**Background**

Machine tool spindle motors get hot at low speed, just when a fan on their own shaft moves little air. Our motor builder needs a separately driven cooling fan for the rear of the motor. It draws air through the motor's ducts and blows it out sideways inside the rear cover.

**Goals**

- At 200 V, 50 Hz: at least 5 m³/min in free air and 250 Pa with the flow shut off.
- Input no more than 100 W at 60 Hz.
- 15,000 hours of continuous running between bearing changes.
- Mass no more than 2.5 kg.
- Works cost under 40 euros, at 20,000 fans a year.

**Constraints**

- Supply: three-phase, 200 to 220 V, 50 or 60 Hz.
- Mounting: a flat face with a 173 mm register recess, 8 mm deep, and four M6 threads on a 195 mm circle. Duct air arrives all round the outside of this register.
- Room: 240 mm across and 115 mm deep, including what enters the recess. The supply cable may leave this room.
- Suction and discharge must be kept apart at the fan.
- The supply terminals have M4 screws and lie up to 100 mm from the fan's outer edge. Exposed metal must be earthed.
- The air is up to 40 °C and carries oil mist.
- A jammed wheel must not burn out the fan.
- The wheel must stand a 4,300 rpm spin test. Balance is to ISO 21940, grade G6.3.
- The rear cover guards the wheel, so the fan needs no guard of its own.
- The maker builds small motors and fans. Its foundry melts one light alloy only, aluminium A380.

## Design

**Pressure sets the speed, and depth sets the motor**

I start with the 250 Pa. A backward-curved wheel gives about 0.4·ρ·u² with the flow shut off, so the tip must run at √(250 / (0.4 × 1.2)) = 23 m/s. A two-pole motor on 50 Hz, with some 11% slip, turns at about 2,680 rpm, and that asks for a 163 mm wheel. I take 175 mm. A four-pole motor turns at half the speed and needs a wheel of about 325 mm, which the 240 mm room forbids.

Depth decides where the motor goes. Its core and coil ends take 56 mm, and the wheel stands 64 mm high. One behind the other they make 120 mm before any bearing or bracket, and I have 115 mm. So the motor goes inside the wheel, with its rotor on the outside. The wheel sits directly on the rotor, and the incoming air passes over the rotor and cools it. The price is area. Between the 95 mm rotor and the 121 mm inlet throat there remain π/4 × (121² − 95²) = 4,400 mm², so 5 m³/min passes at 19 m/s. This is the tightest place in the air path.

**A wheel that no simple die can release**

The eleven blades lie between two plates that both cover them. A one-piece casting would need cores drawn out sideways between curved blades, which the cost aim rules out. I build the wheel from pressings in aluminium 5754: back plate and shroud 0.8 mm thick, and blades 0.6 mm. Steel of the same thickness would make the fan too heavy. Each blade is a single arc of 60 mm radius, so it needs one bend. Three tabs at its top and three at its bottom pass through slots and are folded flat.

A blade weighs 3.5 g at a mean radius of 75 mm. At 3,600 rpm it pulls 0.0035 × 377² × 0.075 = 37 N, and in the spin test 53 N. Six tabs of 5 × 0.6 mm share that at about 3 MPa in shear.

The shroud is an arc, 31 mm in radius on its outer face, that turns the air from downward to outward. The back plate rises in a cone to a sleeve, which is pressed 0.08 mm tight on the rotor cup. Aluminium grows more with heat than the steel cup, and about 75 K of warming uses up that grip. Spot welds don't join the two metals, so the sleeve is punched into eight holes in the cup, as dimples 0.5 mm deep.

**Keeping suction from discharge**

Air enters sideways between the bracket's disc and a 232 mm flange, turns down through a bell mouth and reaches the wheel's neck. The flange is the partition the brief asks for. A rubber lip round its rim reaches out to the room's 240 mm and takes up the play at the cover's wall. If I cast the flange in one with the bracket, the 22 mm opening all round would need side slides in the die. A separate pressed ring, clamped to four posts by the M6 mounting screws, needs none.

Mounted, its throat dips 3 mm into the neck and clears it by 1.9 mm. That gap is the only seal at the wheel. The wheel can't pass through the ring, so the ring goes on before the rotor and is delivered captive but loose. The fitter lifts it 3.2 mm and turns it until its holes meet the posts.

**The motor**

The stator is 67 mm across and 25 mm long, with twelve slots and 5 mm teeth. In a two-pole field, six teeth feed each pole, so the yoke needs 6 × 5 × (2/π) / 2 = 9.5 mm, and it has that. On the rotor, 7.8 mm of core behind the bars and 1.6 mm of steel cup do the same work. The air gap is 0.3 mm.

The cage is cast through the rotor core. Pure aluminium would slip less, but the foundry melts only A380, so I accept an estimated 11% slip at 50 Hz and about 17% at 60 Hz. Generous end rings of 94 mm² keep the resistance down. The bars turn 20 degrees over the stack, so that the harmonics of the slots don't hold the rotor at a crawl. The design torque is 0.4 N m, the start at 220 V and 50 Hz; running takes 0.10 to 0.14 N m.

The three phases meet in a 120 °C protector, bedded 2 mm deep in the upper coil end. If a jammed wheel overheats the winding, it opens the star point. Baked varnish bonds the winding and keeps oil off it.

**One tube for everything that must be concentric**

The bracket is a die casting in A380, which suits the foundry and the mass. Its central tube carries the stator outside and two 6000 bearings inside. The bearing centres are 51.6 mm apart. A steel tube would be stiffer but heavier, and would be one more joint.

The lower outer ring rests on a lip. A wave washer under the cap pushes the upper one with 73 N, against an estimated 17 N of rotor weight and air thrust. After 0.3 mm of lift the shaft meets the cap.

The shaft only carries and centres the rotor. Torque goes from core to cup to back plate. An M10 nut clamps the cup against the shaft's collar, while a 4 mm key holds the shaft's other end. The bracket's skirt runs 2 mm deep inside the cup's rim with 1 mm of clearance. It hinders oil mist but doesn't seal.

**Getting the lead past a spinning rotor**

The phase leads rise from the coil end through a grommet into the bracket's dish, where the earth wire joins them. A clip there takes the pull. The lead goes back down through a second grommet to a clip under the disc, which holds it off the rotor and out of the inlet. About 170 mm hang free behind that clip. The earth wire has the longest tail, so it comes taut last.

**Order of assembly**

1. Wind, wedge, lace and varnish the stator. Fit the grommets in the bracket, thread the stator's lead and press the stator onto the tube.
2. Fix the earth wire and both clips, then crimp the terminals.
3. Press the bearings on the shaft with the spacer between them, add the retaining ring, and slide this into the tube from above.
4. Press the back plate on the plated cup and punch the dimples. Press in the caged core, stand the blades in the plate, add the shroud and fold the tabs.
5. Glue the lip round the inlet ring's rim and lay the ring on the posts, then fit rotor, lock washer and nut.
6. Add wave washer and cap. Balance the finished fan on its own bearings with clips on the blades.

**Check against the brief**

- Shut-off pressure, 250 Pa: to be tested. At 2,680 rpm the tip runs at 24.6 m/s, and 0.4 × 1.2 × 24.6² = 290 Pa.
- Free air, 5 m³/min: to be tested. I estimate just under 6, and the throat is the doubt.
- Input, 100 W: to be tested. At 60 Hz at most 0.14 × 377 = 53 W crosses the air gap, which leaves 47 W for the stator's losses.
- Bearing life, 15,000 h: to be tested. I expect about 20,000 h from the grease, but that stays a guess until the bearings' temperature is measured and the life worked out from it.
- Mass, 2.5 kg: to be tested. The pieces add up to about 2.46 kg, and with the lead's wires to 2.47 kg. That is close enough to need weighing, and it misses the 2.3 kg that I set as my own aim. The wheel's plates and blades and the inlet ring weigh 0.20 kg in aluminium. In steel of the same thickness they would weigh 0.57 kg, and the fan 2.47 − 0.20 + 0.57 = 2.84 kg.
- Cost, 40 euros: not costed; parts and labour must be priced at 20,000 fans a year before release. It decides for the pressed wheel and the separate ring.
- Room: met, at 240 mm across with the lip and 104.5 mm deep.
- Mounting: met, with a 173 mm spigot 5.5 mm high and four 6.6 mm holes on 195 mm. The spigot is made to f7, 0.043 to 0.083 mm under size, so it enters any recess that isn't itself under 173 mm.
- Supply: wound for 200 to 220 V; starting and heating to be tested at both frequencies.
- Suction and discharge: to be tested. Flange and lip reach out to the room's full 240 mm. A bare 216 mm flange would leave 12 mm open round its rim. That is π/4 × (240² − 216²) = 8,600 mm², almost twice the throat, and the fan would draw in its own exhaust. If the wall stands 0.5 mm clear of the lip, π × 240 × 0.5 = 380 mm² stay open, less than a tenth of the throat. Whether the rear cover has a round wall of that width level with the flange is still to be checked; without one, exhaust gets round the rim, and the cover must be given such a wall. The neck leaks too, and how much is still to be tested.
- Terminals: met where they lie on the lead's side of the fan. The lead leaves the last clip at 80 mm radius, and its free 170 mm reach more than 100 mm past the flange. Elsewhere it can fall short, so the motor builder must still say where the terminals lie, and the lead may have to grow. The bracket has its own earth screw, but the wheel is earthed only through its bearings, which is to be tested. If their grease breaks the path, the shaft needs an earthing brush.
- Warm air with oil mist: to be tested, since the skirt is no seal.
- Jammed wheel, spin test and balance: to be tested on finished fans.

Two more points stay open. I set 400 Pa as my own aim for the air path, and with an A380 cage the fan doesn't reach it even at 60 Hz. For that the slip there must fall from 17% to about 12%, which takes a cage of lower resistance. The stator is held on its tube by the press fit alone, so both diameters need tight tolerances. These leave it 0.026 to 0.058 mm tight, and how much of that the warm aluminium tube loses by creep has yet to be worked out.

design.py (build123d, millimetres) builds the pieces and their assembly, and ends with product, the parts list, where each made piece names the folder of its shop programs. Its other words: bodies: what moves as one, the first standing still; joins: how the copies of a body hold; joints: a tree, each at 0 in the pose drawn; after: joints that move first; holds_by: the pair that keeps a setting, or hand, or load; flexible: thin and springy; stops: copies that meet at the end of a range; order: each copy with the way it comes from, and how far; show: about six seconds of the product at work; stands: false if it is held, hung or bolted down; mounted: what a wall, door or bench holds; set: formed after fitting; slack: loose by nature, but captive; part_of: the larger machine; in_place: wound, tied or threaded where it sits; yearly: how many are made in a year; spec: the ratings, loads, sizes and flows of such a product; lead: screwed in along its way; harnesses: wires and cables with their ends, holds and runs, cut to length; tolerances: datums, sizes and fits that matter, by piece. Part 1 of 2:

FILE: design.py
"""Spindle motor cooling fan: a backward-curved wheel on a three-phase external-rotor motor."""
from math import cos, degrees, hypot, radians, sin, sqrt, tan

from build123d import *

# Radii count from the fan's axis, heights from the underside of the wheel's tabs.

# Wheel
SHEET = 0.8
WHEEL_D, PLATE_D = 175, 174
BLADES, BLADE_PHASE = 11, -87.5
BLADE_T, BLADE_R, BLADE_LENGTH = 0.6, 60, 45
BLADE_TIP_R, OUTLET_ANGLE = 86.3, 21
BLADE_RISE = 40  # length of the edge that lies under the shroud
TABS_AT = (7.5, 19.5, 31.5)  # along the blade from its trailing edge
TAB_W, LOWER_FOLD, UPPER_FOLD = 5, 3.6, 4.4
NOTCH_R, BLADE_CORNER = 0.7, 0.8
NOTCHES_AT = [s + side * (TAB_W / 2 + NOTCH_R + 0.1) for s in TABS_AT for side in (-1, 1)]  # reliefs beside the tabs
TAB_SLOT_L, TAB_SLOT_W = 5.3, 0.9
CAM_SLOT_W, CAM_ANGLE = 1.6, 35  # where the shroud is steep its slots lean, and hold the upright tab within 0.1
PLATE_Z = BLADE_T
PLATE_TOP = PLATE_Z + SHEET
CONE_R, CONE_TOP, SLEEVE_TOP = 54.3, 23.5, 35
CONE_FOOT_BEND, CONE_TOP_BEND = 5, 15
STAKES, STAKE_Z, STAKE_D, STAKE_DEPTH = 8, 30, 5, 0.5  # dimples in the sleeve, punched into holes in the rotor cup
SHROUD_CENTRE, SHROUD_R = (96, 70.2), 31  # arc of the outer face
SHROUD_ARC, NECK_Z = (190, 255), 64.2
WEIGHT_L, WEIGHT_W, WEIGHT_T = 8, 10, 0.5  # balance clips on the leading edges
WEIGHTS_AT = ((5, 5), (7, 38))  # blade and height of one in each plane; size and blade vary from fan to fan

# Inlet ring
RING_D, RING_Z = 232, 69
EDGING_D, EDGING_GRIP, EDGING_WALL = 240, 4, 1  # the soft lip on the rim fills the room's width
BELL_START, BELL_R = 75.8, 15
BELL_ARC, THROAT_Z = 76, 58
RING_TURN = 27  # as delivered its holes stand this far from the posts
POSTS, BOLT_CIRCLE, BOLT_HOLE = 4, 195, 6.6  # ISO 273 clearance for the spindle motor's M6 screws

# Bracket
DISC_D, DISC_Z, DISC_TOP, DISC_EDGE = 180, 95, 99, 1.5
WALL, DRAFT, TUBE_DRAFT, STOCK, ROOT = 2.5, 3, 1.2, 0.5, 1
FLOOR_Z, PARTING_Z = DISC_Z + WALL, DISC_TOP + STOCK
POST_Z, POST_D, POST_ROOT_D = 73, 11, 12
RING_LIFT = POST_Z - RING_Z - SHEET
EAR, NUB_W, NUB_R = ((101, 4.5), (87, 20.5)), 4, 106
POST_CORE = 6.2
SPIGOT_D, SPIGOT_TOP, SPIGOT_CHAMFER, GROOVE_W = 173, 104.5, 0.4, 2.65
GROOVE_D, DISH_D = 170, 165  # the groove's depth squeezes a 2 mm O-ring cord by 25%
RIBS, RIB_T, RIB_START, RIB_TOP, RIB_ROOT = 8, 2.4, 38, 103, 0.6
SKIRT_D, SKIRT_Z, GUSSETS, GUSSET_Z, GUSSET_PHASE = 90, 77, 4, 85, 30
TUBE_D, TUBE_Z, TUBE_TOP, LIP_T, LIP_BORE = 35, 34.5, 99, 2, 23
BORE_RELIEF_D = 26.4  # between the bearing seats
BOSS_D, BOSS_Z, SCREW_D, SCREW_L, SCREW_HOLE, SERRATED_T, PLAIN_T = 9, 90, 4, 10, 4.5, 0.5, 0.8  # M4
CAP_D, CAP_T, CAP_CIRCLE, CAP_SCREWS = 59, 1.5, 48, 4

# Motor
CUP_D, CUP_Z, CUP_BEND = 95, 20, 6
CUP_T, CUP_TOP, CUP_FACING = 2, 79, 0.15
CORE_SEAT_D, CUP_MOUTH, CUP_CHAMFER = 91.8, 92.1, 0.3  # the mouth guides the core to its seat
DIMPLE_D, DIMPLE_FLAT, DIMPLE_H, DIMPLE_BEND = 32, 23, 3, 9
ROTOR_FIT, STATOR_FIT = 0.08, 0.05  # interference on the diameter: wheel and core with the cup, stator with the tube
RAMP = 1  # length of the tapers that lead onto seats
STATOR_D, STATOR_BORE, AIR_GAP = 67, 32, 0.3
STATOR_PILOT_D, STATOR_SEAT_Z = 31.9, 51  # the stator grips the tube well above the lower bearing
STACK_Z, STACK_H = 41, 25  # 1.4 T in the teeth and both yokes at 200 V, 50 Hz
STACK_TOP = STACK_Z + STACK_H
CORE_STOCK = 0.2  # ground off the rotor core once its cage is cast
SLOTS, TOOTH_W, SLOT_FLOOR, SLOT_ROOF, SLOT_MOUTH = 12, 5, 25.5, 31.7, 2.2
SLOT_FLARE = radians(180 / SLOTS)
SLOT_R = (SLOT_FLOOR * sin(SLOT_FLARE) - TOOTH_W / 2) / (1 - sin(SLOT_FLARE))
LINER_T, WEDGE_T, WEDGE_LAP, WEDGE_BEND, CUFF = 0.25, 0.25, 2.5, 0.3, 2.5
COIL_END_D, COIL_END_BORE, COIL_END_H = 63, 41, 13
BARS, BAR_D, BAR_CIRCLE = 28, 3.8, 72.5
SKEW = 20  # degrees that the bars turn over the stack, so that the motor doesn't crawl
END_RING_D, END_RING_BORE, END_RING_H = 89, 68.4, 10

# Shaft and bearings
SHAFT_D, BEARING_D, BEARING_W = 10, 26, 8  # ISO 15 size 6000
JOURNAL_D, HOUSING_D = SHAFT_D + 0.004, BEARING_D + 0.01  # k5 and H7, for bearings with C3 clearance
WAVE_D, WAVE_BORE, WAVE_T, WAVE_ROOM, WAVE_SQUEEZE = 25.6, 18.8, 0.4, 2.9, 0.2
END_FLOAT = 0.3  # under a knock the shaft meets the cap before the wave washer takes a set
BEARINGS_Z = (TUBE_Z + LIP_T, TUBE_TOP - WAVE_ROOM - BEARING_W)
SPACER_D, SPACER_WALL = 12, 0.9
SPACER_Z = BEARINGS_Z[0] + BEARING_W
SPACER_L = BEARINGS_Z[1] - SPACER_Z
SEAT_Z = CUP_Z + DIMPLE_H
COLLAR_Z = SEAT_Z + CUP_T - CUP_FACING
COLLAR_D, COLLAR_H, SHOULDER_D, WAIST_D = 18, 3, 13, 9.8
COLLAR_TOP = COLLAR_Z + COLLAR_H
WAIST_Z = (SPACER_Z + 1, BEARINGS_Z[1] - 1)  # where the seats of shaft and tube end
SHAFT_Z, THREAD_D, PITCH = 10, 10, 1.5  # M10, ISO 261
SHAFT_TOP = TUBE_TOP - END_FLOAT
CUP_HOLE = THREAD_D + 0.03  # plated, it has 0.01 of play on the plain shank above the thread
THREAD_CHAMFER, END_CHAMFER, CENTRE_DEPTH = 1, 0.5, 2
KEY_AF, KEY_DEPTH, KEY_DRILL, KEY_DRILL_DEPTH, KEY_CENTRE_DEPTH = 4.05, 6, 4.1, 8, 4.5  # for a 4 mm key, ISO 2936
RELIEF_D, RELIEF_W = 9.6, 1.4  # run-out for the grinding wheel
CLIP_Z = BEARINGS_Z[1] + BEARING_W
CLIP_D, CLIP_GROOVE_D, CLIP_GROOVE_W, CLIP_T = 14, 7, 0.95, 0.9  # DIN 6799 size 7
WASHER_T, NUT_H = 2.2, 8.4

# Lead: it rises from the coil end into the dish, takes up the earth wire, passes a clamp, goes back down and leaves under the rim
LEAD_D, LEAD_ANGLE = 4.8, -125  # four AWG20 wires in a sleeve
PHASE_AMPS = 0.4  # at the rated 100 W on 60 Hz
GROMMETS_R = (32.5, 69.5)
GROMMET_W, GROMMET_HOLE, GROMMET_BORE = 8.5, 6.5, 5
GROMMET_RUN = 5.5  # oval, for the lead crosses the floor at a slant
CLAMP_R, CLAMP_Z, CLAMP_REACH, CLAMP_T = 52, FLOOR_Z + 0.2, 8, 1  # the strain relief stays under the spigot's face
CLAMP_BORE = LEAD_D - 0.3  # it squeezes the sleeve onto the wires
CLAMP_RISE = CLAMP_BORE / 2 + CLAMP_T
RIM_CLAMP_R, RIM_CLAMP_ANGLE = 72, -170  # a second clamp, under the disc, keeps the lead off the rotor and out of the inlet
LEAD_BOW = ((71, 0, 96), (74, 1, 88), (73, -13, 79))  # from the outer grommet it drops, then turns to that clamp: outward, aside, height
EARTH_R, EARTH_ANGLE, EARTH_TURN = 35, -76, -100  # far enough from the clamp to give the earth wire slack
FORK_R = 44  # where the earth wire enters the sleeve
LACINGS_ANGLE, LACED_D = (-90, 90), (4.2, 2.4)  # the phase leads and the protector's, on the upper coil end
JOINT_D, JOINT_BORE, JOINT_ARC, JOINT_PITCH = 2.8, 2, 40, 3  # insulating sleeves, 18 long, over the winding's six joints
JOINT_TURN = 58  # from a lacing back to its joints; on the way the leads pass under a gusset side by side
PROTECTOR_D, PROTECTOR_H, PROTECTOR_ANGLE = 9.5, 7, 48
TERMINAL_T, TERMINAL_L, BARREL_D, BARREL_L = 0.8, 12, 3.4, 5
BED_D, BED_DEPTH = 10, 2  # a hollow formed in the coil end seats the protector and passes the heat to it
SLEEVE_END = Pos(-82, 112, 86) * Rot(Z=78)  # the free end, as it lies on delivery
TERMINAL_PLACES = [Pos(-32, 108, 85) * Rot(Z=166) * Pos(0, y, z) for y, z in ((-4.5, -3), (4.5, -3), (-4.5, 3), (4.5, 3))]
# Free lengths of wire. At both of its ends the earth wire is the last to come taut
JOINT_RUNS, PROTECTOR_RUN = (24.5, 25.5, 28), 14  # to the lacings
RISE_RUN, EARTH_RUN = 37, 26  # to the fork
BOW_RUN, FREE_RUN = 96, 128  # between the clamps, and on to the sleeve's end
TAILS = {"U": 42, "V": 41, "W": 43, "PE": 47}  # from there to the terminals
LEAD_LINE = Rot(Z=LEAD_ANGLE)
GROMMET_PLACES = [LEAD_LINE * Pos(r, 0, DISC_Z) for r in GROMMETS_R]
CLAMP_BOSSES = [LEAD_LINE * Pos(CLAMP_R, CLAMP_REACH, CLAMP_Z), Rot(Z=RIM_CLAMP_ANGLE) * Pos(RIM_CLAMP_R, 0, CLAMP_Z)]
CLAMP_PLACES = [CLAMP_BOSSES[0], CLAMP_BOSSES[1] * Pos(Z=BOSS_Z - CLAMP_Z) * Rot(180, 0, 90)]
EARTH_PLACE = Rot(Z=EARTH_ANGLE) * Pos(EARTH_R, 0, TUBE_TOP) * Rot(Z=EARTH_TURN)
CAP_PLACES = [Pos(Z=TUBE_TOP) * place for place in PolarLocations(CAP_CIRCLE / 2, CAP_SCREWS)]
SCREW_PLACES = [*CAP_PLACES, EARTH_PLACE, *CLAMP_BOSSES]
WASHER_PLACES = [*(place * Pos(Z=CAP_T) for place in CAP_PLACES), EARTH_PLACE * Pos(Z=TERMINAL_T)]
COIL_R = (COIL_END_D + COIL_END_BORE) / 4
COIL_TOP = Pos(COIL_R, 0, STACK_TOP + CUFF + COIL_END_H)
PROTECTOR_PLACE = Rot(Z=PROTECTOR_ANGLE) * COIL_TOP * Pos(Z=-BED_DEPTH) * Rot(Z=100)
JOINT_PLACES = [Rot(Z=angle + JOINT_TURN) * COIL_TOP * Pos(row * JOINT_PITCH, 0, JOINT_D / 2) * Rot(Z=-90)
                for angle in LACINGS_ANGLE for row in (-1, 0, 1)]

UP = (Align.CENTER, Align.CENTER, Align.MIN)


def lean(height, angle=DRAFT):
    return height * tan(radians(angle))


def drawn_shell(line, thickness, side=Side.LEFT):
    """A round pressing. The metal lies on one side of its line (r, z)."""
    with BuildPart() as shell:
        with BuildSketch(Plane.XZ):
            with BuildLine():
                add(line)
                offset(amount=thickness, side=side)
            make_face()
        revolve()
    return shell.part


def tube(outside, bore, height, z=0):
    with BuildPart() as ring:
        with BuildSketch(Plane.XY.offset(z)):
            Circle(outside / 2)
            Circle(bore / 2, mode=Mode.SUBTRACT)
        extrude(amount=height)
    return ring.part


def on_blade(along):
    """A place on the blade's middle arc: x points out of the convex face, y to the trailing edge."""
    centre = Pos(BLADE_TIP_R, 0) * Rot(Z=-OUTLET_ANGLE) * Pos(-BLADE_R, 0)
    return centre * Rot(Z=-degrees(along / BLADE_R)) * Pos(BLADE_R, 0)


def shroud_height(along, depth=SHEET):
    """Where the blade's convex face meets the shroud, at a depth under its outer face."""
    point = (on_blade(along) * Pos(BLADE_T / 2, 0)).position
    return SHROUD_CENTRE[1] - sqrt((SHROUD_R + depth) ** 2 - (SHROUD_CENTRE[0] - hypot(point.X, point.Y)) ** 2)


TAB_PLACES = [on_blade(along) for along in TABS_AT]
BLADE_PLACES = list(PolarLocations(0, BLADES))
STAKE_PLACES = [turn * Pos(CUP_D / 2, 0, STAKE_Z) * Rot(Y=90) for turn in PolarLocations(0, STAKES)]  # z points outward
WEIGHT_PLACES = [Rot(Z=BLADE_PHASE) * BLADE_PLACES[k] * Pos(Z=z) for k, z in WEIGHTS_AT]
PLATE_SLOTS = [turn * tab for turn in BLADE_PLACES for tab in TAB_PLACES]
SHROUD_SLOTS = [turn * tab for turn in BLADE_PLACES for tab in TAB_PLACES[:-1]]
CAM_ENDS = [(on_blade(s) * Pos(Z=shroud_height(s, SHEET / 4))).position for s in (TABS_AT[-1] - TAB_W / 2, TABS_AT[-1] + TAB_W / 2)]
CAM_WAY = TAB_PLACES[-1].position.normalized() * sin(radians(CAM_ANGLE)) + (0, 0, cos(radians(CAM_ANGLE)))


def shroud_line(above=0):
    return CenterArc(SHROUD_CENTRE, SHROUD_R - above, SHROUD_ARC[1], SHROUD_ARC[0] - SHROUD_ARC[1])


SHROUD_LINE, TAB_LINE = shroud_line(), shroud_line(BLADE_T)
SLEEVE_R = (CUP_D - ROTOR_FIT) / 2
PLATE_LINE = FilletPolyline((SLEEVE_R, SLEEVE_TOP), (SLEEVE_R, CONE_TOP), (CONE_R, PLATE_Z), (PLATE_D / 2, PLATE_Z),
                            radius=(CONE_TOP_BEND, CONE_FOOT_BEND))
RING_LINE = (CenterArc((BELL_START, RING_Z - BELL_R), BELL_R, 90 + BELL_ARC, -BELL_ARC)
             + Line((BELL_START, RING_Z), (RING_D / 2, RING_Z)))
CUP_LINE = FilletPolyline((0, SEAT_Z), (DIMPLE_FLAT / 2, SEAT_Z), (DIMPLE_D / 2, CUP_Z), (CUP_D / 2, CUP_Z),
                          (CUP_D / 2, CUP_TOP), radius=(DIMPLE_BEND - CUP_T, DIMPLE_BEND, CUP_BEND))


def make_back_plate():
    with BuildPart() as plate:
        add(drawn_shell(PLATE_LINE, SHEET))
        with BuildSketch(), Locations(PLATE_SLOTS):
            Rectangle(TAB_SLOT_W, TAB_SLOT_L)
        extrude(amount=SLEEVE_TOP, mode=Mode.SUBTRACT)
        # The dimples are drawn square, as they stand once punched into the cup
        with Locations([place * Pos(Z=-STAKE_DEPTH) for place in STAKE_PLACES]):
            Cylinder(STAKE_D / 2, SHEET, align=UP)
        with Locations([place * Pos(Z=SHEET - STAKE_DEPTH) for place in STAKE_PLACES]):
            Cylinder(STAKE_D / 2 - STAKE_DEPTH, SHEET, align=UP, mode=Mode.SUBTRACT)
    return plate.part


def make_shroud():
    cam = Plane((CAM_ENDS[0] + CAM_ENDS[1]) / 2, z_dir=CAM_WAY)
    end = cam.to_local_coords(CAM_ENDS[0])
    with BuildPart() as cam_slot:
        with BuildSketch(cam):
            SlotCenterPoint((0, 0), (end.X, end.Y), CAM_SLOT_W)
        extrude(amount=TAB_W, both=True)
    with BuildPart() as shroud:
        add(drawn_shell(SHROUD_LINE, SHEET))
        Cylinder(WHEEL_D / 2, NECK_Z, align=UP, mode=Mode.INTERSECT)
        with BuildSketch(), Locations(SHROUD_SLOTS):
            Rectangle(TAB_SLOT_W, TAB_SLOT_L)
        extrude(amount=RING_Z, mode=Mode.SUBTRACT)
        with Locations(BLADE_PLACES):
            add(cam_slot.part, mode=Mode.SUBTRACT)
    return shroud.part


def blade_strip(start, end, thickness=BLADE_T):
    """The blade's section in plan between two places along it."""
    with BuildSketch() as strip:
        with BuildLine():
            ThreePointArc([(on_blade(s) * Pos(-thickness / 2, 0)).position for s in (start, (start + end) / 2, end)])
            offset(amount=thickness, side=Side.LEFT)
        make_face()
    return strip.sketch


def blade_vane():
    """The blade without its tabs; its upper edge follows the shroud."""
    side = Plane(on_blade(TABS_AT[-1]) * Plane.YZ.location)
    edge = [(side.to_local_coords(on_blade(s).position).X, shroud_height(s)) for s in range(-2, BLADE_RISE + 1, 3)]
    with BuildPart() as vane:
        with BuildSketch(Plane.XY.offset(PLATE_TOP)):
            add(blade_strip(0, BLADE_LENGTH))
        extrude(amount=RING_Z - PLATE_TOP)
        with BuildSketch(side):
            with BuildLine():
                Spline(edge)
                Polyline(edge[-1], (-BLADE_LENGTH, edge[-1][1]), (-BLADE_LENGTH, RING_Z), (edge[0][0], RING_Z), edge[0])
            make_face()
        extrude(amount=BLADE_LENGTH, both=True, mode=Mode.SUBTRACT)
        trailing_edge = vane.faces().sort_by(Axis.Y)[-1]
        fillet(trailing_edge.edges().sort_by(SortBy.LENGTH)[:2], BLADE_CORNER)
        with Locations([on_blade(s) * Pos(Z=z) for s in NOTCHES_AT for z in (PLATE_TOP, shroud_height(s))]):
            Cylinder(NOTCH_R, 2 * BLADE_T, rotation=(0, 90, 0), mode=Mode.SUBTRACT)
    return vane.part


def folded_tabs(length):
    with BuildSketch() as tab:
        SlotOverall(2 * length, TAB_W)
        split(bisect_by=Plane.YZ)
    with BuildSketch() as tabs, Locations(TAB_PLACES):
        add(tab.sketch)
    return tabs.sketch


def make_blade():
    with BuildPart() as upper_folds:
        extrude(folded_tabs(UPPER_FOLD), amount=RING_Z)
        add(drawn_shell(TAB_LINE, BLADE_T), mode=Mode.INTERSECT)
    with BuildPart() as blade:
        # The tabs pass through both plates and are folded flat on their outer faces; the folds are drawn square
        with BuildSketch():
            add([blade_strip(s - TAB_W / 2, s + TAB_W / 2) for s in TABS_AT])
        extrude(amount=RING_Z)
        with Locations((0, 0, SHROUD_CENTRE[1])):
            Torus(SHROUD_CENTRE[0], SHROUD_R - BLADE_T, mode=Mode.SUBTRACT)
        extrude(folded_tabs(LOWER_FOLD), amount=BLADE_T)
        add([upper_folds.part, blade_vane()])
    return blade.part


def make_inlet_ring():
    with BuildPart() as ring:
        add(drawn_shell(RING_LINE, SHEET))
        split(bisect_by=Plane.XY.offset(THROAT_Z))
        with PolarLocations(BOLT_CIRCLE / 2, POSTS):
            Hole(BOLT_HOLE / 2)
    return ring.part


def cast_slab(outline):
    """As thick as the bracket's disc with its stock, drafted, and rounded below."""
    with BuildPart() as slab:
        with BuildSketch(Plane.XY.offset(DISC_TOP)):
            add(outline)
        extrude(amount=DISC_Z - DISC_TOP)
        draft(slab.faces() - slab.faces().filter_by(Plane.XY), Plane.XY.offset(DISC_TOP), -DRAFT)
        fillet(slab.edges().group_by(Axis.Z)[0], DISC_EDGE)
        extrude(slab.faces().sort_by(Axis.Z)[-1], STOCK)
    return slab.part


def bracket_casting():
    """The bracket as it leaves the die, with stock on the tube, the bosses, the flange and the spigot."""
    top, end, rim, step = TUBE_TOP + STOCK, TUBE_Z - STOCK, SPIGOT_TOP + STOCK, STACK_TOP - STOCK
    bore, seat, spigot = BEARING_D / 2 - STOCK, STATOR_BORE / 2 + STOCK, SPIGOT_D / 2 + STOCK
    skirt, flare, post = SKIRT_D / 2, lean(DISC_Z - SKIRT_Z, 2), BOLT_CIRCLE / 2
    with BuildSketch() as disc:
        Circle(DISC_D / 2)
        with PolarLocations(0, POSTS):
            Polygon(*EAR, *[(x, -y) for x, y in reversed(EAR)], align=None)
    with BuildSketch() as tip:
        SlotOverall(2 * NUB_W, NUB_W)
    nub = cast_slab(tip.sketch)
    with BuildPart() as casting:
        # Disc, with an ear and a nub at each post
        add(cast_slab(disc.sketch))
        with Locations((0, 0, POST_Z)), PolarLocations(post, POSTS):
            Cone(POST_D / 2, POST_ROOT_D / 2, PARTING_Z - POST_Z, rotation=(0, 0, 180), align=UP)
        with PolarLocations(NUB_R - NUB_W, POSTS):
            add(nub)
        with Locations((0, 0, POST_Z)), PolarLocations(post, POSTS):
            Cone(POST_CORE / 2, POST_CORE / 2 - lean(PARTING_Z - POST_Z, 2), PARTING_Z - POST_Z, align=UP, mode=Mode.SUBTRACT)
        # Dish with the spigot's wall, the bearing tube, and the skirt that runs inside the rotor cup
        Hole(GROOVE_D / 2)
        with BuildSketch(Plane.XZ) as section:
            Polygon((bore, top), (bore - lean(top - end, TUBE_DRAFT), end), (seat, end),
                    (seat + lean(step - end, 1), step), (TUBE_D / 2, step), (TUBE_D / 2 + lean(DISC_Z - step, 1), DISC_Z),
                    (skirt - 2 - flare, DISC_Z), (skirt - 2, SKIRT_Z), (skirt, SKIRT_Z), (skirt + flare, DISC_Z),
                    (spigot + lean(rim - DISC_Z), DISC_Z), (spigot, rim),
                    (DISH_D / 2 + lean(rim - FLOOR_Z, 4), rim), (DISH_D / 2, FLOOR_Z),
                    (seat + lean(top - FLOOR_Z), FLOOR_Z), (seat, top), align=None)
            fillet([v for v in section.vertices() if DISC_Z - 1 < v.Y < DISC_TOP and v.X < spigot], ROOT)
        revolve()
        # Ribs in the dish, gussets inside the skirt, screw bosses, slots for the grommets
        with BuildSketch(Plane.XY.offset(FLOOR_Z)), PolarLocations(RIB_START, RIBS):
            Rectangle(DISH_D / 2 + 1.5 - RIB_START, RIB_T, align=(Align.MIN, Align.CENTER))
        extrude(amount=RIB_TOP - FLOOR_Z, taper=DRAFT)
        fillet(casting.edges(Select.NEW), RIB_ROOT)
        with BuildSketch(Plane.XY.offset(DISC_Z)), PolarLocations(seat, GUSSETS, GUSSET_PHASE):
            Rectangle(skirt - seat, RIB_T + 0.6, align=(Align.MIN, Align.CENTER))
        extrude(amount=GUSSET_Z - DISC_Z, taper=DRAFT)
        for x, y, face in (place.position for place in SCREW_PLACES):
            for z in (face + STOCK, BOSS_Z):
                with BuildSketch(Pos(x, y, DISC_Z + 1)):
                    Circle(BOSS_D / 2)
                extrude(amount=z - DISC_Z - 1, taper=DRAFT)
        with BuildSketch(*[place * Pos(Z=WALL) for place in GROMMET_PLACES]):
            SlotCenterToCenter(GROMMET_RUN, GROMMET_HOLE + lean(WALL, 2 * DRAFT))
        extrude(amount=-WALL, taper=2 * DRAFT, mode=Mode.SUBTRACT)
    return casting.part


def make_bracket():
    with BuildPart() as bracket:
        add(bracket_casting())
        with BuildSketch(Plane.XZ):
            # Stator seat and its pilot, both bearing seats with their lip and relief, and the face for the cap
            seat, pilot, clear = (STATOR_BORE + STATOR_FIT) / 2, STATOR_PILOT_D / 2, TUBE_D / 2 + 1
            bore, relief, lip = HOUSING_D / 2, BORE_RELIEF_D / 2, LIP_BORE / 2
            Polygon((0, 0), (clear, 0), (clear, STACK_TOP), (seat, STACK_TOP), (seat, STATOR_SEAT_Z), (pilot, STATOR_SEAT_Z - RAMP),
                    (pilot, TUBE_Z + 1), (pilot - 0.5, TUBE_Z), (lip, TUBE_Z), (lip, BEARINGS_Z[0]), (bore, BEARINGS_Z[0]),
                    (bore, WAIST_Z[0]), (relief, WAIST_Z[0] + RAMP), (relief, WAIST_Z[1] - RAMP), (bore, WAIST_Z[1]),
                    (bore, TUBE_TOP - 0.5), (bore + 0.3, TUBE_TOP), (clear, TUBE_TOP), (clear, SPIGOT_TOP), (0, SPIGOT_TOP), align=None)
            # Seating face of flange and ears, spigot and groove
            spigot, root, clear = SPIGOT_D / 2, GROOVE_D / 2, NUB_R + 1
            Polygon((root, DISC_TOP), (clear, DISC_TOP), (clear, SPIGOT_TOP + 1), (DISH_D / 2, SPIGOT_TOP + 1),
                    (DISH_D / 2, SPIGOT_TOP), (spigot - SPIGOT_CHAMFER, SPIGOT_TOP), (spigot, SPIGOT_TOP - SPIGOT_CHAMFER),
                    (spigot, DISC_TOP + GROOVE_W), (root, DISC_TOP + GROOVE_W), align=None)
        revolve(mode=Mode.SUBTRACT)
        with PolarLocations(BOLT_CIRCLE / 2, POSTS):
            Hole(BOLT_HOLE / 2)
        with Locations(SCREW_PLACES):
            Cylinder(BOSS_D / 2 + STOCK, 2 * STOCK, align=UP, mode=Mode.SUBTRACT)
            Hole(SCREW_D / 2)
    return bracket.part


def make_bearing_cap():
    with BuildPart() as cap:
        with Locations((0, 0, TUBE_TOP)):
            Cylinder(CAP_D / 2, CAP_T, align=UP)
        with Locations(CAP_PLACES):
            Hole(SCREW_HOLE / 2)
    return cap.part


def make_spacer():
    return tube(SPACER_D, SPACER_D - 2 * SPACER_WALL, SPACER_L)


def slot_section(inset=0, roof=SLOT_ROOF, corner=0):
    """A stator slot between parallel-sided teeth, less a lining."""
    top = roof * tan(SLOT_FLARE) - (TOOTH_W / 2 + inset) / cos(SLOT_FLARE)
    x, y = SLOT_FLOOR + SLOT_R - (SLOT_R - inset) * sin(SLOT_FLARE), (SLOT_R - inset) * cos(SLOT_FLARE)
    with BuildSketch() as slot:
        with BuildLine():
            Polyline((x, -y), (roof, -top), (roof, top), (x, y))
            ThreePointArc((x, y), (SLOT_FLOOR + inset, 0), (x, -y))
        make_face()
        if corner:
            fillet(slot.vertices().group_by(Axis.X)[-1], corner)
    return slot.sketch


def wedge_section():
    """A channel under the slot's roof, whose legs lap the liner from inside."""
    with BuildSketch() as wedge:
        add(slot_section(LINER_T, corner=WEDGE_BEND + WEDGE_T))
        add(slot_section(LINER_T + WEDGE_T, SLOT_ROOF - WEDGE_T, WEDGE_BEND), mode=Mode.SUBTRACT)
        split(bisect_by=Plane.YZ.offset(SLOT_ROOF - WEDGE_LAP))
    return wedge.sketch


def make_stator_core(stock=0):
    slot = slot_section()
    with BuildPart() as core:
        with BuildSketch(Plane.XY.offset(STACK_Z)):
            Circle(STATOR_D / 2 + stock)
            Circle(STATOR_BORE / 2 - stock, mode=Mode.SUBTRACT)
            with PolarLocations(0, SLOTS):
                add(slot, mode=Mode.SUBTRACT)
            with PolarLocations(SLOT_ROOF, SLOTS):
                Rectangle(SLOT_ROOF - SLOT_FLOOR, SLOT_MOUTH, mode=Mode.SUBTRACT)
        extrude(amount=STACK_H)
    return core.part


def make_slot_liner():
    with BuildPart() as liner:
        with BuildSketch(Plane.XY.offset(STACK_Z - CUFF)):
            add(slot_section())
            add(slot_section(LINER_T), mode=Mode.SUBTRACT)
        extrude(amount=STACK_H + 2 * CUFF)
    return liner.part


def make_slot_wedge():
    with BuildPart() as wedge:
        with BuildSketch(Plane.XY.offset(STACK_Z - CUFF)):
            add(wedge_section())
        extrude(amount=STACK_H + 2 * CUFF)
    return wedge.part


def make_winding():
    """Three phases in star, two poles: the room that the coils fill, with the tape between the phases and the lacing."""
    coil = slot_section(LINER_T, corner=WEDGE_BEND + WEDGE_T) - wedge_section()
    with BuildPart() as winding:
        for z in (STACK_Z - CUFF - COIL_END_H, STACK_TOP + CUFF):
            add(tube(COIL_END_D, COIL_END_BORE, COIL_END_H, z))
        rims = winding.edges().group_by(Axis.Z)
        fillet(rims[0] + rims[-1], 4)
        with BuildSketch(Plane.XY.offset(STACK_Z - CUFF)), PolarLocations(0, SLOTS):
            add(coil)
        extrude(amount=STACK_H + 2 * CUFF)
        with Locations(PROTECTOR_PLACE):
            Cylinder(BED_D / 2, PROTECTOR_H, align=UP, mode=Mode.SUBTRACT)
    return winding.part


def make_rotor_cup():
    with BuildPart() as cup:
        add(drawn_shell(CUP_LINE, CUP_T))
        with BuildSketch(Plane.XZ):
            # Core seat and the wider mouth
            seat, mouth = CORE_SEAT_D / 2, CUP_MOUTH / 2
            Polygon((0, STACK_Z), (seat, STACK_Z), (seat, STACK_TOP), (mouth, STACK_TOP + RAMP), (mouth, CUP_TOP - RAMP),
                    (mouth + CUP_CHAMFER, CUP_TOP), (0, CUP_TOP), align=None)
        revolve(mode=Mode.SUBTRACT)
        with Locations((0, 0, COLLAR_Z)):
            Cylinder(DIMPLE_D / 2, CUP_T, align=UP, mode=Mode.SUBTRACT)
            CounterSinkHole(CUP_HOLE / 2, CUP_HOLE / 2 + CUP_CHAMFER, counter_sink_angle=90)
        with Locations([Rot(Z=BLADE_PHASE) * place for place in STAKE_PLACES]):
            Cylinder(STAKE_D / 2 + 0.05, 3 * CUP_T, mode=Mode.SUBTRACT)
    return cup.part


def cage_bar():
    """Round in each sheet of the core, and skewed."""
    with BuildPart() as bar:
        with BuildLine():
            Helix(STACK_H * 360 / SKEW, STACK_H, BAR_CIRCLE / 2, center=(0, 0, STACK_Z))
        with BuildSketch(Pos(BAR_CIRCLE / 2, 0, STACK_Z)):
            Circle(BAR_D / 2)
        sweep(is_frenet=True)
    return bar.part


def make_rotor_core(stock=0):
    with BuildPart() as core:
        add(tube(CORE_SEAT_D + ROTOR_FIT + 2 * stock, STATOR_D + 2 * (AIR_GAP - stock), STACK_H, STACK_Z))
        with PolarLocations(0, BARS):
            add(cage_bar(), mode=Mode.SUBTRACT)
    return core.part


def make_cage():
    inner, outer, slope = END_RING_BORE / 2, END_RING_D / 2, lean(END_RING_H, 5)
    with BuildPart() as cage:
        with BuildSketch(Plane.XZ):
            Polygon((inner, STACK_TOP), (outer, STACK_TOP), (outer - slope, STACK_TOP + END_RING_H),
                    (inner + slope, STACK_TOP + END_RING_H), align=None)
        revolve()
        mirror(about=Plane.XY.offset(STACK_Z + STACK_H / 2))
        with PolarLocations(0, BARS):
            add(cage_bar())
    return cage.part


def make_shaft():
    steps = [(SHAFT_Z, THREAD_D), (COLLAR_Z, COLLAR_D), (COLLAR_TOP, SHOULDER_D), (BEARINGS_Z[0], RELIEF_D),
             (BEARINGS_Z[0] + RELIEF_W, JOURNAL_D), (WAIST_Z[0], WAIST_D), (WAIST_Z[1], JOURNAL_D),
             (CLIP_Z, CLIP_GROOVE_D), (CLIP_Z + CLIP_GROOVE_W, JOURNAL_D), (SHAFT_TOP, 0)]
    top = Pos(Z=SHAFT_TOP) * Rot(X=180)
    with BuildPart() as shaft:
        for (low, d), (high, _) in zip(steps, steps[1:]):
            with Locations((0, 0, low)):
                Cylinder(d / 2, high - low, align=UP)
        with Locations(Pos(Z=WAIST_Z[0]), Pos(Z=WAIST_Z[1]) * Rot(X=180)):
            Cone(JOURNAL_D / 2, WAIST_D / 2, RAMP, align=UP)
        chamfer(shaft.edges().sort_by(Axis.Z)[0], THREAD_CHAMFER)
        chamfer(shaft.edges().sort_by(Axis.Z)[-1], END_CHAMFER)
        for end, depth in ((Pos(Z=SHAFT_Z), CENTRE_DEPTH), (top, KEY_CENTRE_DEPTH)):
            with Locations(end):
                Cone(lean(depth, 30), 0, depth, align=UP, mode=Mode.SUBTRACT)
        # A key in this socket holds the shaft while the nut is turned
        with Locations(top):
            Cylinder(KEY_DRILL / 2, KEY_DRILL_DEPTH, align=UP, mode=Mode.SUBTRACT)
        with BuildSketch(top):
            RegularPolygon(KEY_AF / 2, 6, major_radius=False)
        extrude(amount=KEY_DEPTH, mode=Mode.SUBTRACT)
    return shaft.part


# Bought parts, by their outer sizes; lock washers are drawn flat, as tightened
def make_wave_washer():
    rise = WAVE_ROOM + WAVE_SQUEEZE - WAVE_T
    rims = [Edge.make_spline([Vector(d / 2, 0, rise * cos(radians(1.5 * a)) ** 2).rotate(Axis.Z, a) for a in range(0, 360, 15)],
                             periodic=True) for d in (WAVE_BORE, WAVE_D)]
    with BuildPart() as washer:
        extrude(Face.make_surface_from_curves(*rims), amount=WAVE_T, dir=(0, 0, 1))
    return washer.part


def make_bearing_inner():
    with BuildPart() as ring:
        add(tube(15.1, SHAFT_D, BEARING_W))
        with Locations((0, 0, BEARING_W / 2)):
            Torus(9, 2.4, mode=Mode.SUBTRACT)
    return ring.part


def make_bearing_outer():
    with BuildPart() as ring:
        add(tube(BEARING_D, 15.7, BEARING_W))
        chamfer(ring.edges().filter_by(GeomType.CIRCLE).group_by(SortBy.RADIUS)[-1], 0.3)
        with Locations((0, 0, BEARING_W / 2)):
            Torus(9, 2.38)  # the row of balls
    return ring.part


def make_retaining_ring():
    with BuildPart() as clip:
        add(tube(CLIP_D, CLIP_GROOVE_D, CLIP_T))
        Box(CLIP_D / 2, 5.8, CLIP_T, align=(Align.MIN, Align.CENTER, Align.MIN), mode=Mode.SUBTRACT)
    return clip.part


def make_nut():
    with BuildPart() as nut:
        Cylinder(9.3, NUT_H, align=UP)
        chamfer(nut.edges().filter_by(GeomType.CIRCLE), 1)
        with BuildSketch():
            RegularPolygon(8, 6, major_radius=False)
        extrude(amount=NUT_H, mode=Mode.INTERSECT)
        Hole(THREAD_D / 2)
    return nut.part


def make_lock_washer():
    with BuildPart() as washer:
        add(tube(18.1, 10.2, WASHER_T))
        Box(10, 0.8, WASHER_T, align=(Align.MIN, Align.CENTER, Align.MIN), mode=Mode.SUBTRACT)
    return washer.part


def make_screw():
    with BuildPart() as screw:
        Cylinder(4, 3.1, align=UP)
        fillet(screw.edges().sort_by(Axis.Z)[-1], 1.7)
        with Locations((0, 0, 3.1)), PolarLocations(0, 2, angular_range=180):
            Box(4.4, 1, 3.6, mode=Mode.SUBTRACT)
        with Locations((0, 0, -SCREW_L)):
            Cylinder(SCREW_D / 2, SCREW_L, align=UP)
    return screw.part


def make_serrated_washer():
    return tube(8, 4.3, SERRATED_T)


def make_plain_washer():
    return tube(9, 4.3, PLAIN_T)


def make_balance_clip():
    with BuildPart() as clip:
        extrude(blade_strip(BLADE_LENGTH - WEIGHT_L, BLADE_LENGTH + WEIGHT_T, BLADE_T + 2 * WEIGHT_T), WEIGHT_W, (0, 0, 1))
        fillet(clip.edges().filter_by(Axis.Z).sort_by(Axis.X)[:2], WEIGHT_T)
        extrude(blade_strip(0, BLADE_LENGTH), WEIGHT_W, (0, 0, 1), mode=Mode.SUBTRACT)
    return clip.part


def make_rim_lip():
    """A channel that grips the inlet ring's rim, with a soft flap outside it."""
    with BuildPart() as lip:
        add(tube(RING_D + 2 * EDGING_WALL, RING_D - 2 * EDGING_GRIP, SHEET + 2 * EDGING_WALL, RING_Z - EDGING_WALL))
        add(tube(EDGING_D, RING_D, SHEET, RING_Z))
        with Locations((0, 0, RING_Z)):
            Cylinder(RING_D / 2, SHEET, align=UP, mode=Mode.SUBTRACT)
    return lip.part


def make_thermal_protector():
    with BuildPart() as protector:
        Cylinder(PROTECTOR_D / 2, PROTECTOR_H, align=UP)
        fillet(protector.edges().sort_by(Axis.Z)[-1], 1.5)
    return protector.part


def make_joint_sleeve():
    """It follows the coil end, with the joint in its middle."""
    with BuildPart() as sleeve:
        with BuildLine():
            path = CenterArc((0, -COIL_R), COIL_R, 90 - JOINT_ARC / 2, JOINT_ARC)
        with BuildSketch(Plane(path @ 0, z_dir=path % 0)):
            Circle(JOINT_D / 2)
            Circle(JOINT_BORE / 2, mode=Mode.SUBTRACT)
        sweep()
    return sleeve.part


def make_grommet():
    with BuildPart() as grommet:
        with BuildSketch(Plane.XY.offset(-1)):
            SlotCenterToCenter(GROMMET_RUN, GROMMET_W)
            SlotCenterToCenter(GROMMET_RUN, GROMMET_BORE, mode=Mode.SUBTRACT)
        extrude(amount=WALL + 2)
        fillet(grommet.edges().filter_by(Plane.XY), 0.6)
        with BuildSketch():
            SlotCenterToCenter(GROMMET_RUN, GROMMET_W + 1)
            SlotCenterToCenter(GROMMET_RUN, GROMMET_HOLE, mode=Mode.SUBTRACT)
        extrude(amount=WALL, mode=Mode.SUBTRACT)
    return grommet.part


def make_cable_clamp():
    with BuildPart() as clamp:
        with BuildSketch(Plane.YZ), Locations((-CLAMP_REACH, 0)):
            Rectangle(CLAMP_REACH + 4.5, 2 * CLAMP_T, align=Align.MIN)
            with Locations((0, CLAMP_RISE)):
                Circle(CLAMP_RISE)
                Circle(CLAMP_BORE / 2, mode=Mode.SUBTRACT)
        extrude(amount=4.5, both=True)
        Hole(SCREW_HOLE / 2)
    return clamp.part


def make_terminal():
    with BuildPart() as terminal:
        with BuildSketch():
            Circle(4)
            Rectangle(8, 3, align=(Align.MIN, Align.CENTER))
            Circle(2.15, mode=Mode.SUBTRACT)
        extrude(amount=TERMINAL_T)
        with BuildSketch(Plane.YZ.offset(TERMINAL_L)), Locations((0, TERMINAL_T)):
            Circle(BARREL_D / 2)
        extrude(amount=-BARREL_L)
    return terminal.part


def make_terminal_sleeve():
    with BuildPart() as sleeve:
        with BuildSketch(Plane.YZ.offset(TERMINAL_L - BARREL_L)), Locations((0, TERMINAL_T)):
            Circle(2.4)
            Circle(BARREL_D / 2, mode=Mode.SUBTRACT)
        extrude(amount=11)
    return sleeve.part

if __name__ == "__main__":
    blade, liner, wedge = make_blade(), make_slot_liner(), make_slot_wedge()
    inner, outer = make_bearing_inner(), make_bearing_outer()
    screw, grommet, terminal, sleeve = make_screw(), make_grommet(), make_terminal(), make_terminal_sleeve()
    wheel = Rot(Z=BLADE_PHASE)
    assembly = Compound(children=[
        Location() * make_bracket(),  # Bracket-1
        Rot(Z=RING_TURN) * make_inlet_ring(),  # Inlet ring-1
        Rot(Z=RING_TURN) * make_rim_lip(),  # Rim lip-1
        wheel * make_back_plate(),  # Back plate-1
        wheel * make_shroud(),  # Shroud-1
        *[wheel * place * blade for place in PolarLocations(0, BLADES)],  # Blade
        *[place * make_balance_clip() for place in WEIGHT_PLACES],  # Balance clip
        Location() * make_rotor_cup(),  # Rotor cup-1
        Location() * make_rotor_core(),  # Rotor core-1
        Location() * make_cage(),  # Squirrel cage-1
        Location() * make_shaft(),  # Shaft-1
        Pos(Z=SEAT_Z - WASHER_T) * make_lock_washer(),  # Lock washer-1
        Pos(Z=SEAT_Z - WASHER_T - NUT_H) * make_nut(),  # Nut-1
        *[Pos(Z=z) * inner for z in BEARINGS_Z],  # Bearing inner ring
        *[Pos(Z=z) * outer for z in BEARINGS_Z],  # Bearing outer ring
        Pos(Z=SPACER_Z) * make_spacer(),  # Spacer-1
        Pos(Z=CLIP_Z) * make_retaining_ring(),  # Retaining ring-1
        Pos(Z=CLIP_Z) * make_wave_washer(),  # Wave washer-1
        Location() * make_bearing_cap(),  # Bearing cap-1
        Location() * make_stator_core(),  # Stator core-1
        *[place * liner for place in PolarLocations(0, SLOTS)],  # Slot liner
        *[place * wedge for place in PolarLocations(0, SLOTS)],  # Slot wedge
        Location() * make_winding(),  # Winding-1
        PROTECTOR_PLACE * make_thermal_protector(),  # Thermal protector-1
        *[place * make_joint_sleeve() for place in JOINT_PLACES],  # Joint sleeve
        *[place * grommet for place in GROMMET_PLACES],  # Grommet
        *[place * make_cable_clamp() for place in CLAMP_PLACES],  # Cable clamp
        *[place * Pos(Z=2 * CLAMP_T) * make_plain_washer() for place in CLAMP_PLACES],  # Plain washer
        *[place * terminal for place in TERMINAL_PLACES],  # Terminal
        *[place * sleeve for place in TERMINAL_PLACES],  # Terminal sleeve
        EARTH_PLACE * terminal,  # Earth terminal-1
        *[place * make_serrated_washer() for place in WASHER_PLACES],  # Serrated washer
        *[place * Pos(Z=SERRATED_T) * screw for place in WASHER_PLACES[:-1]],  # Screw
        *[place * Pos(Z=2 * CLAMP_T + PLAIN_T) * screw for place in CLAMP_PLACES],  # Screw
        WASHER_PLACES[-1] * Pos(Z=SERRATED_T) * screw,  # Earth screw-1
    ])


def copies(name, count):
    return [f"{name}-{k + 1}" for k in range(count)]


def put(*names, side=1, travel=30):
    return {"put": list(names), "from": [0, 0, side], "travel": travel}


def hook_on(name, place):
    """In between two blades, round the leading edge, and back onto it."""
    edge = Plane(place * on_blade(BLADE_LENGTH - WEIGHT_L / 4))
    return {"put": [name], "path": [list(edge.y_dir * -(WEIGHT_L + 1)), list(edge.x_dir * 4), list(edge.y_dir * 70)]}


def wire_end(on, by, place, **more):
    """The wire leaves along the place's x, and its neighbours stand along y."""
    return {"on": on, "by": by, "at": list(place.position), "out": list(place.x_axis.direction),
            "row": list(place.y_axis.direction), **more}


def ring_end(on, terminal, place, **more):
    """The wire is crimped in the barrel of a ring terminal."""
    return wire_end(on, "ring M4", place * Pos(TERMINAL_L, 0, TERMINAL_T), drawn=terminal, row=[0, 0, 1], **more)


def coil_joints(number, places):
    """Starts (1) or finishes (2) of the phases: each magnet wire is wrapped round its lead, soldered, and a sleeve slid over it."""
    return {f"{phase}{number}": wire_end("Winding-1", "solder", place, after="Thermal protector-1") for phase, place in zip(PHASES, places)}


def hold(place, **how):
    return {"at": list(place.position), "along": list(place.x_axis.direction), **how}


def lacing(k):
    """Woven glass tape round the leads and the coil end, put on before varnishing, takes their pull off the joints."""
    place = Rot(Z=LACINGS_ANGLE[k]) * COIL_TOP * Pos(Z=LACED_D[k] / 2) * Rot(Z=-90)
    return hold(place, by="tape", on="Winding-1", after="Thermal protector-1")


PHASES = {"U": "red", "V": "white", "W": "black"}
JOINT_SLEEVES = copies("Joint sleeve", len(JOINT_PLACES))
STARTS, FINISHES = coil_joints(1, JOINT_PLACES[:3]), coil_joints(2, JOINT_PLACES[3:])
PROTECTOR_LEADS = PROTECTOR_PLACE * Pos(PROTECTOR_D / 2, 0, BED_DEPTH + LACED_D[1] / 2)
RISE = list((GROMMET_PLACES[0] * Pos(Z=WALL / 2)).position)
BOW = [list((LEAD_LINE * Pos(point)).position) for point in LEAD_BOW]
BLADE_COPIES, LINERS, WEDGES = copies("Blade", BLADES), copies("Slot liner", SLOTS), copies("Slot wedge", SLOTS)
TERMINAL = {"bought": "crimp ring terminal 1.25-4", "material": "copper", "finish": "tin", "grams": 0.6}

product = {
    "name": "Spindle motor cooling fan",
    "yearly": 20000,
    "part_of": "machine tool spindle motor",
    "stands": False,
    "mounted": ["Bracket-1"],
    "pieces": {
        "Bracket": {"folder": "bracket", "material": "aluminium A380", "finish": "aluminium"},
        "Inlet ring": {"folder": "inlet_ring", "material": "aluminium 5754", "finish": "aluminium"},
        "Rim lip": {"bought": "rubber edging with a 3 mm lip, for the rim of a 0.8 sheet 232 across", "material": "rubber NBR",
                    "finish": "black rubber", "grams": 12, "flexible": True},
        "Back plate": {"folder": "back_plate", "material": "aluminium 5754", "finish": "aluminium"},
        "Shroud": {"folder": "shroud", "material": "aluminium 5754", "finish": "aluminium"},
        "Blade": {"folder": "blade", "material": "aluminium 5754", "finish": "aluminium", "set": True},
        "Rotor cup": {"folder": "rotor_cup", "material": "steel DC01", "finish": "zinc steel"},
        "Rotor core": {"folder": "rotor_core", "material": "electrical steel M400-50A", "finish": "steel"},
        "Squirrel cage": {"folder": "cage", "material": "aluminium A380", "finish": "aluminium"},
        "Shaft": {"folder": "shaft", "material": "steel C45", "finish": "steel"},
        "Spacer": {"folder": "spacer", "material": "mild steel S235", "finish": "steel"},
        "Bearing cap": {"folder": "bearing_cap", "material": "steel DC01", "finish": "zinc steel"},
        "Stator core": {"folder": "stator_core", "material": "electrical steel M400-50A", "finish": "steel"},
        "Slot liner": {"folder": "slot_liner", "material": "polyester film", "finish": "white plastic"},
        "Slot wedge": {"folder": "slot_wedge", "material": "polyester film", "finish": "white plastic"},
        "Winding": {"folder": "winding", "material": "copper winding", "finish": "copper"},
        "Bearing inner ring": {"bought": "BEARING 6000"},  # 6000-2Z/C3, shielded and greased for life
        "Bearing outer ring": {"bought": "BEARING 6000"},
        "Retaining ring": {"bought": "DIN6799 7"},
        "Wave washer": {"bought": "bearing preload wave washer 25.6 x 18.8 x 0.4, 3.5 high free, 73 N at 2.9",
                        "material": "spring steel", "finish": "blackened steel", "grams": 0.7, "flexible": True},
        "Nut": {"bought": "ISO4032 M10", "finish": "yellow zinc steel"},
        "Lock washer": {"bought": "split lock washer DIN 127 B10", "material": "spring steel", "finish": "yellow zinc steel", "grams": 2.5},
        "Screw": {"bought": "ISO7045 M4x10"},
        "Earth screw": {"bought": "ISO7045 M4x10"},
        "Serrated washer": {"bought": "serrated lock washer DIN 6798 A4.3", "material": "spring steel", "finish": "zinc steel", "grams": 0.1},
        "Plain washer": {"bought": "ISO7089 M4"},
        "Balance clip": {"bought": "fan balancing clip for 0.6 blades, 0.2 to 2 g", "material": "stainless spring steel 301",
                         "finish": "stainless steel", "grams": 0.7, "flexible": True},
        "Thermal protector": {"bought": "three-pole star-point thermal protector 120 C, 250 V 2.5 A, insulated, with AWG22 PTFE leads",
                              "finish": "white plastic", "grams": 2},
        "Joint sleeve": {"bought": "acrylic-coated glass-fibre sleeving 2 x 18, class F, 4 kV", "finish": "white plastic", "grams": 0.1},
        "Grommet": {"bought": "oval rubber grommet 5 x 10.5 for a 2.5 wall", "material": "rubber NBR", "finish": "black rubber", "grams": 0.3},
        "Cable clamp": {"bought": "heat-stabilised nylon P-clip for 4.8 cable and M4", "material": "PA6", "finish": "black plastic", "grams": 0.4},
        "Terminal": TERMINAL,
        "Earth terminal": TERMINAL,
        "Terminal sleeve": {"bought": "insulating sleeve for crimp terminal 1.25", "material": "PVC", "finish": "#d0282e plastic", "grams": 0.1},
    },
    # The stator is held by its fit alone, 0.026 to 0.058 tight
    "tolerances": {"Bracket": {"features": [{"at": [(STATOR_BORE + STATOR_FIT) / 2, 0, STACK_TOP - RAMP], "size": "js6"},
                                            {"at": [SPIGOT_D / 2, 0, SPIGOT_TOP - 1], "size": "f7"}]},  # enters the motor's register
                   "Stator core": {"features": [{"at": [STATOR_BORE / 2, 0, STACK_TOP - RAMP], "size": "H6"}]}},
    "bodies": {
        "frame": ["Bracket-1"],
        "rotor": ["Shaft-1", "Rotor cup-1", "Rotor core-1", "Squirrel cage-1", "Back plate-1", "Shroud-1", *BLADE_COPIES,
                  "Nut-1", "Lock washer-1", "Spacer-1", "Retaining ring-1", *copies("Bearing inner ring", 2), *copies("Balance clip", 2)],
        "ring": ["Inlet ring-1", "Rim lip-1"],
    },
    "joins": [
        *[[blade, plate, "stake"] for blade in BLADE_COPIES for plate in ("Back plate-1", "Shroud-1")],
        ["Rotor cup-1", "Back plate-1", "press"],
        ["Back plate-1", "Rotor cup-1", "stake"],  # eight dimples round the sleeve, in a fixture that sets height and run-out
        ["Rim lip-1", "Inlet ring-1", "glue"],
        *[[clip, BLADE_COPIES[k], "clamp"] for clip, (k, _) in zip(copies("Balance clip", 2), WEIGHTS_AT)],
        ["Rotor core-1", "Rotor cup-1", "press"],
        ["Squirrel cage-1", "Rotor core-1", "overmould"],
        ["Bracket-1", "Stator core-1", "press"],
        *[["Shaft-1", ring, "press"] for ring in copies("Bearing inner ring", 2)],
        # Sleeve and terminal are sold as one insulated terminal, and crimped on the wire together
        *[[sleeve, terminal, "crimp"] for sleeve, terminal in zip(copies("Terminal sleeve", 4), copies("Terminal", 4))],
        # Baked varnish bonds the wound stator
        *[[film, other, "glue"] for film in LINERS + WEDGES for other in ("Stator core-1", "Winding-1")],
        *[[part, "Winding-1", "glue"] for part in ("Thermal protector-1", *JOINT_SLEEVES)],  # laced to the coil end before varnishing
    ],
    "joints": [
        # The ring is delivered loose between wheel and posts, and a hand only lifts and turns it into place.
        # In use the spindle motor's four M6 screws centre it and clamp it to the posts; they are left out
        {"name": "ring", "type": "turn-slide", "on": "frame", "moves": "ring", "at": [0, 0, RING_Z], "axis": [0, 0, 1],
         "range": {"slide": [0, RING_LIFT]}, "holds_by": "hand", "slack": True},
        {"name": "wheel", "type": "hinge", "on": "frame", "moves": "rotor", "at": [0, 0, BEARINGS_Z[0]], "axis": [0, 0, -1],
         "after": {"ring.slide": RING_LIFT}},
    ],
    "stops": [{"joint": "ring.slide", "at": 0, "between": ["Inlet ring-1", "Shroud-1"]},
              {"joint": "ring.slide", "at": RING_LIFT, "between": ["Inlet ring-1", "Bracket-1"]}],
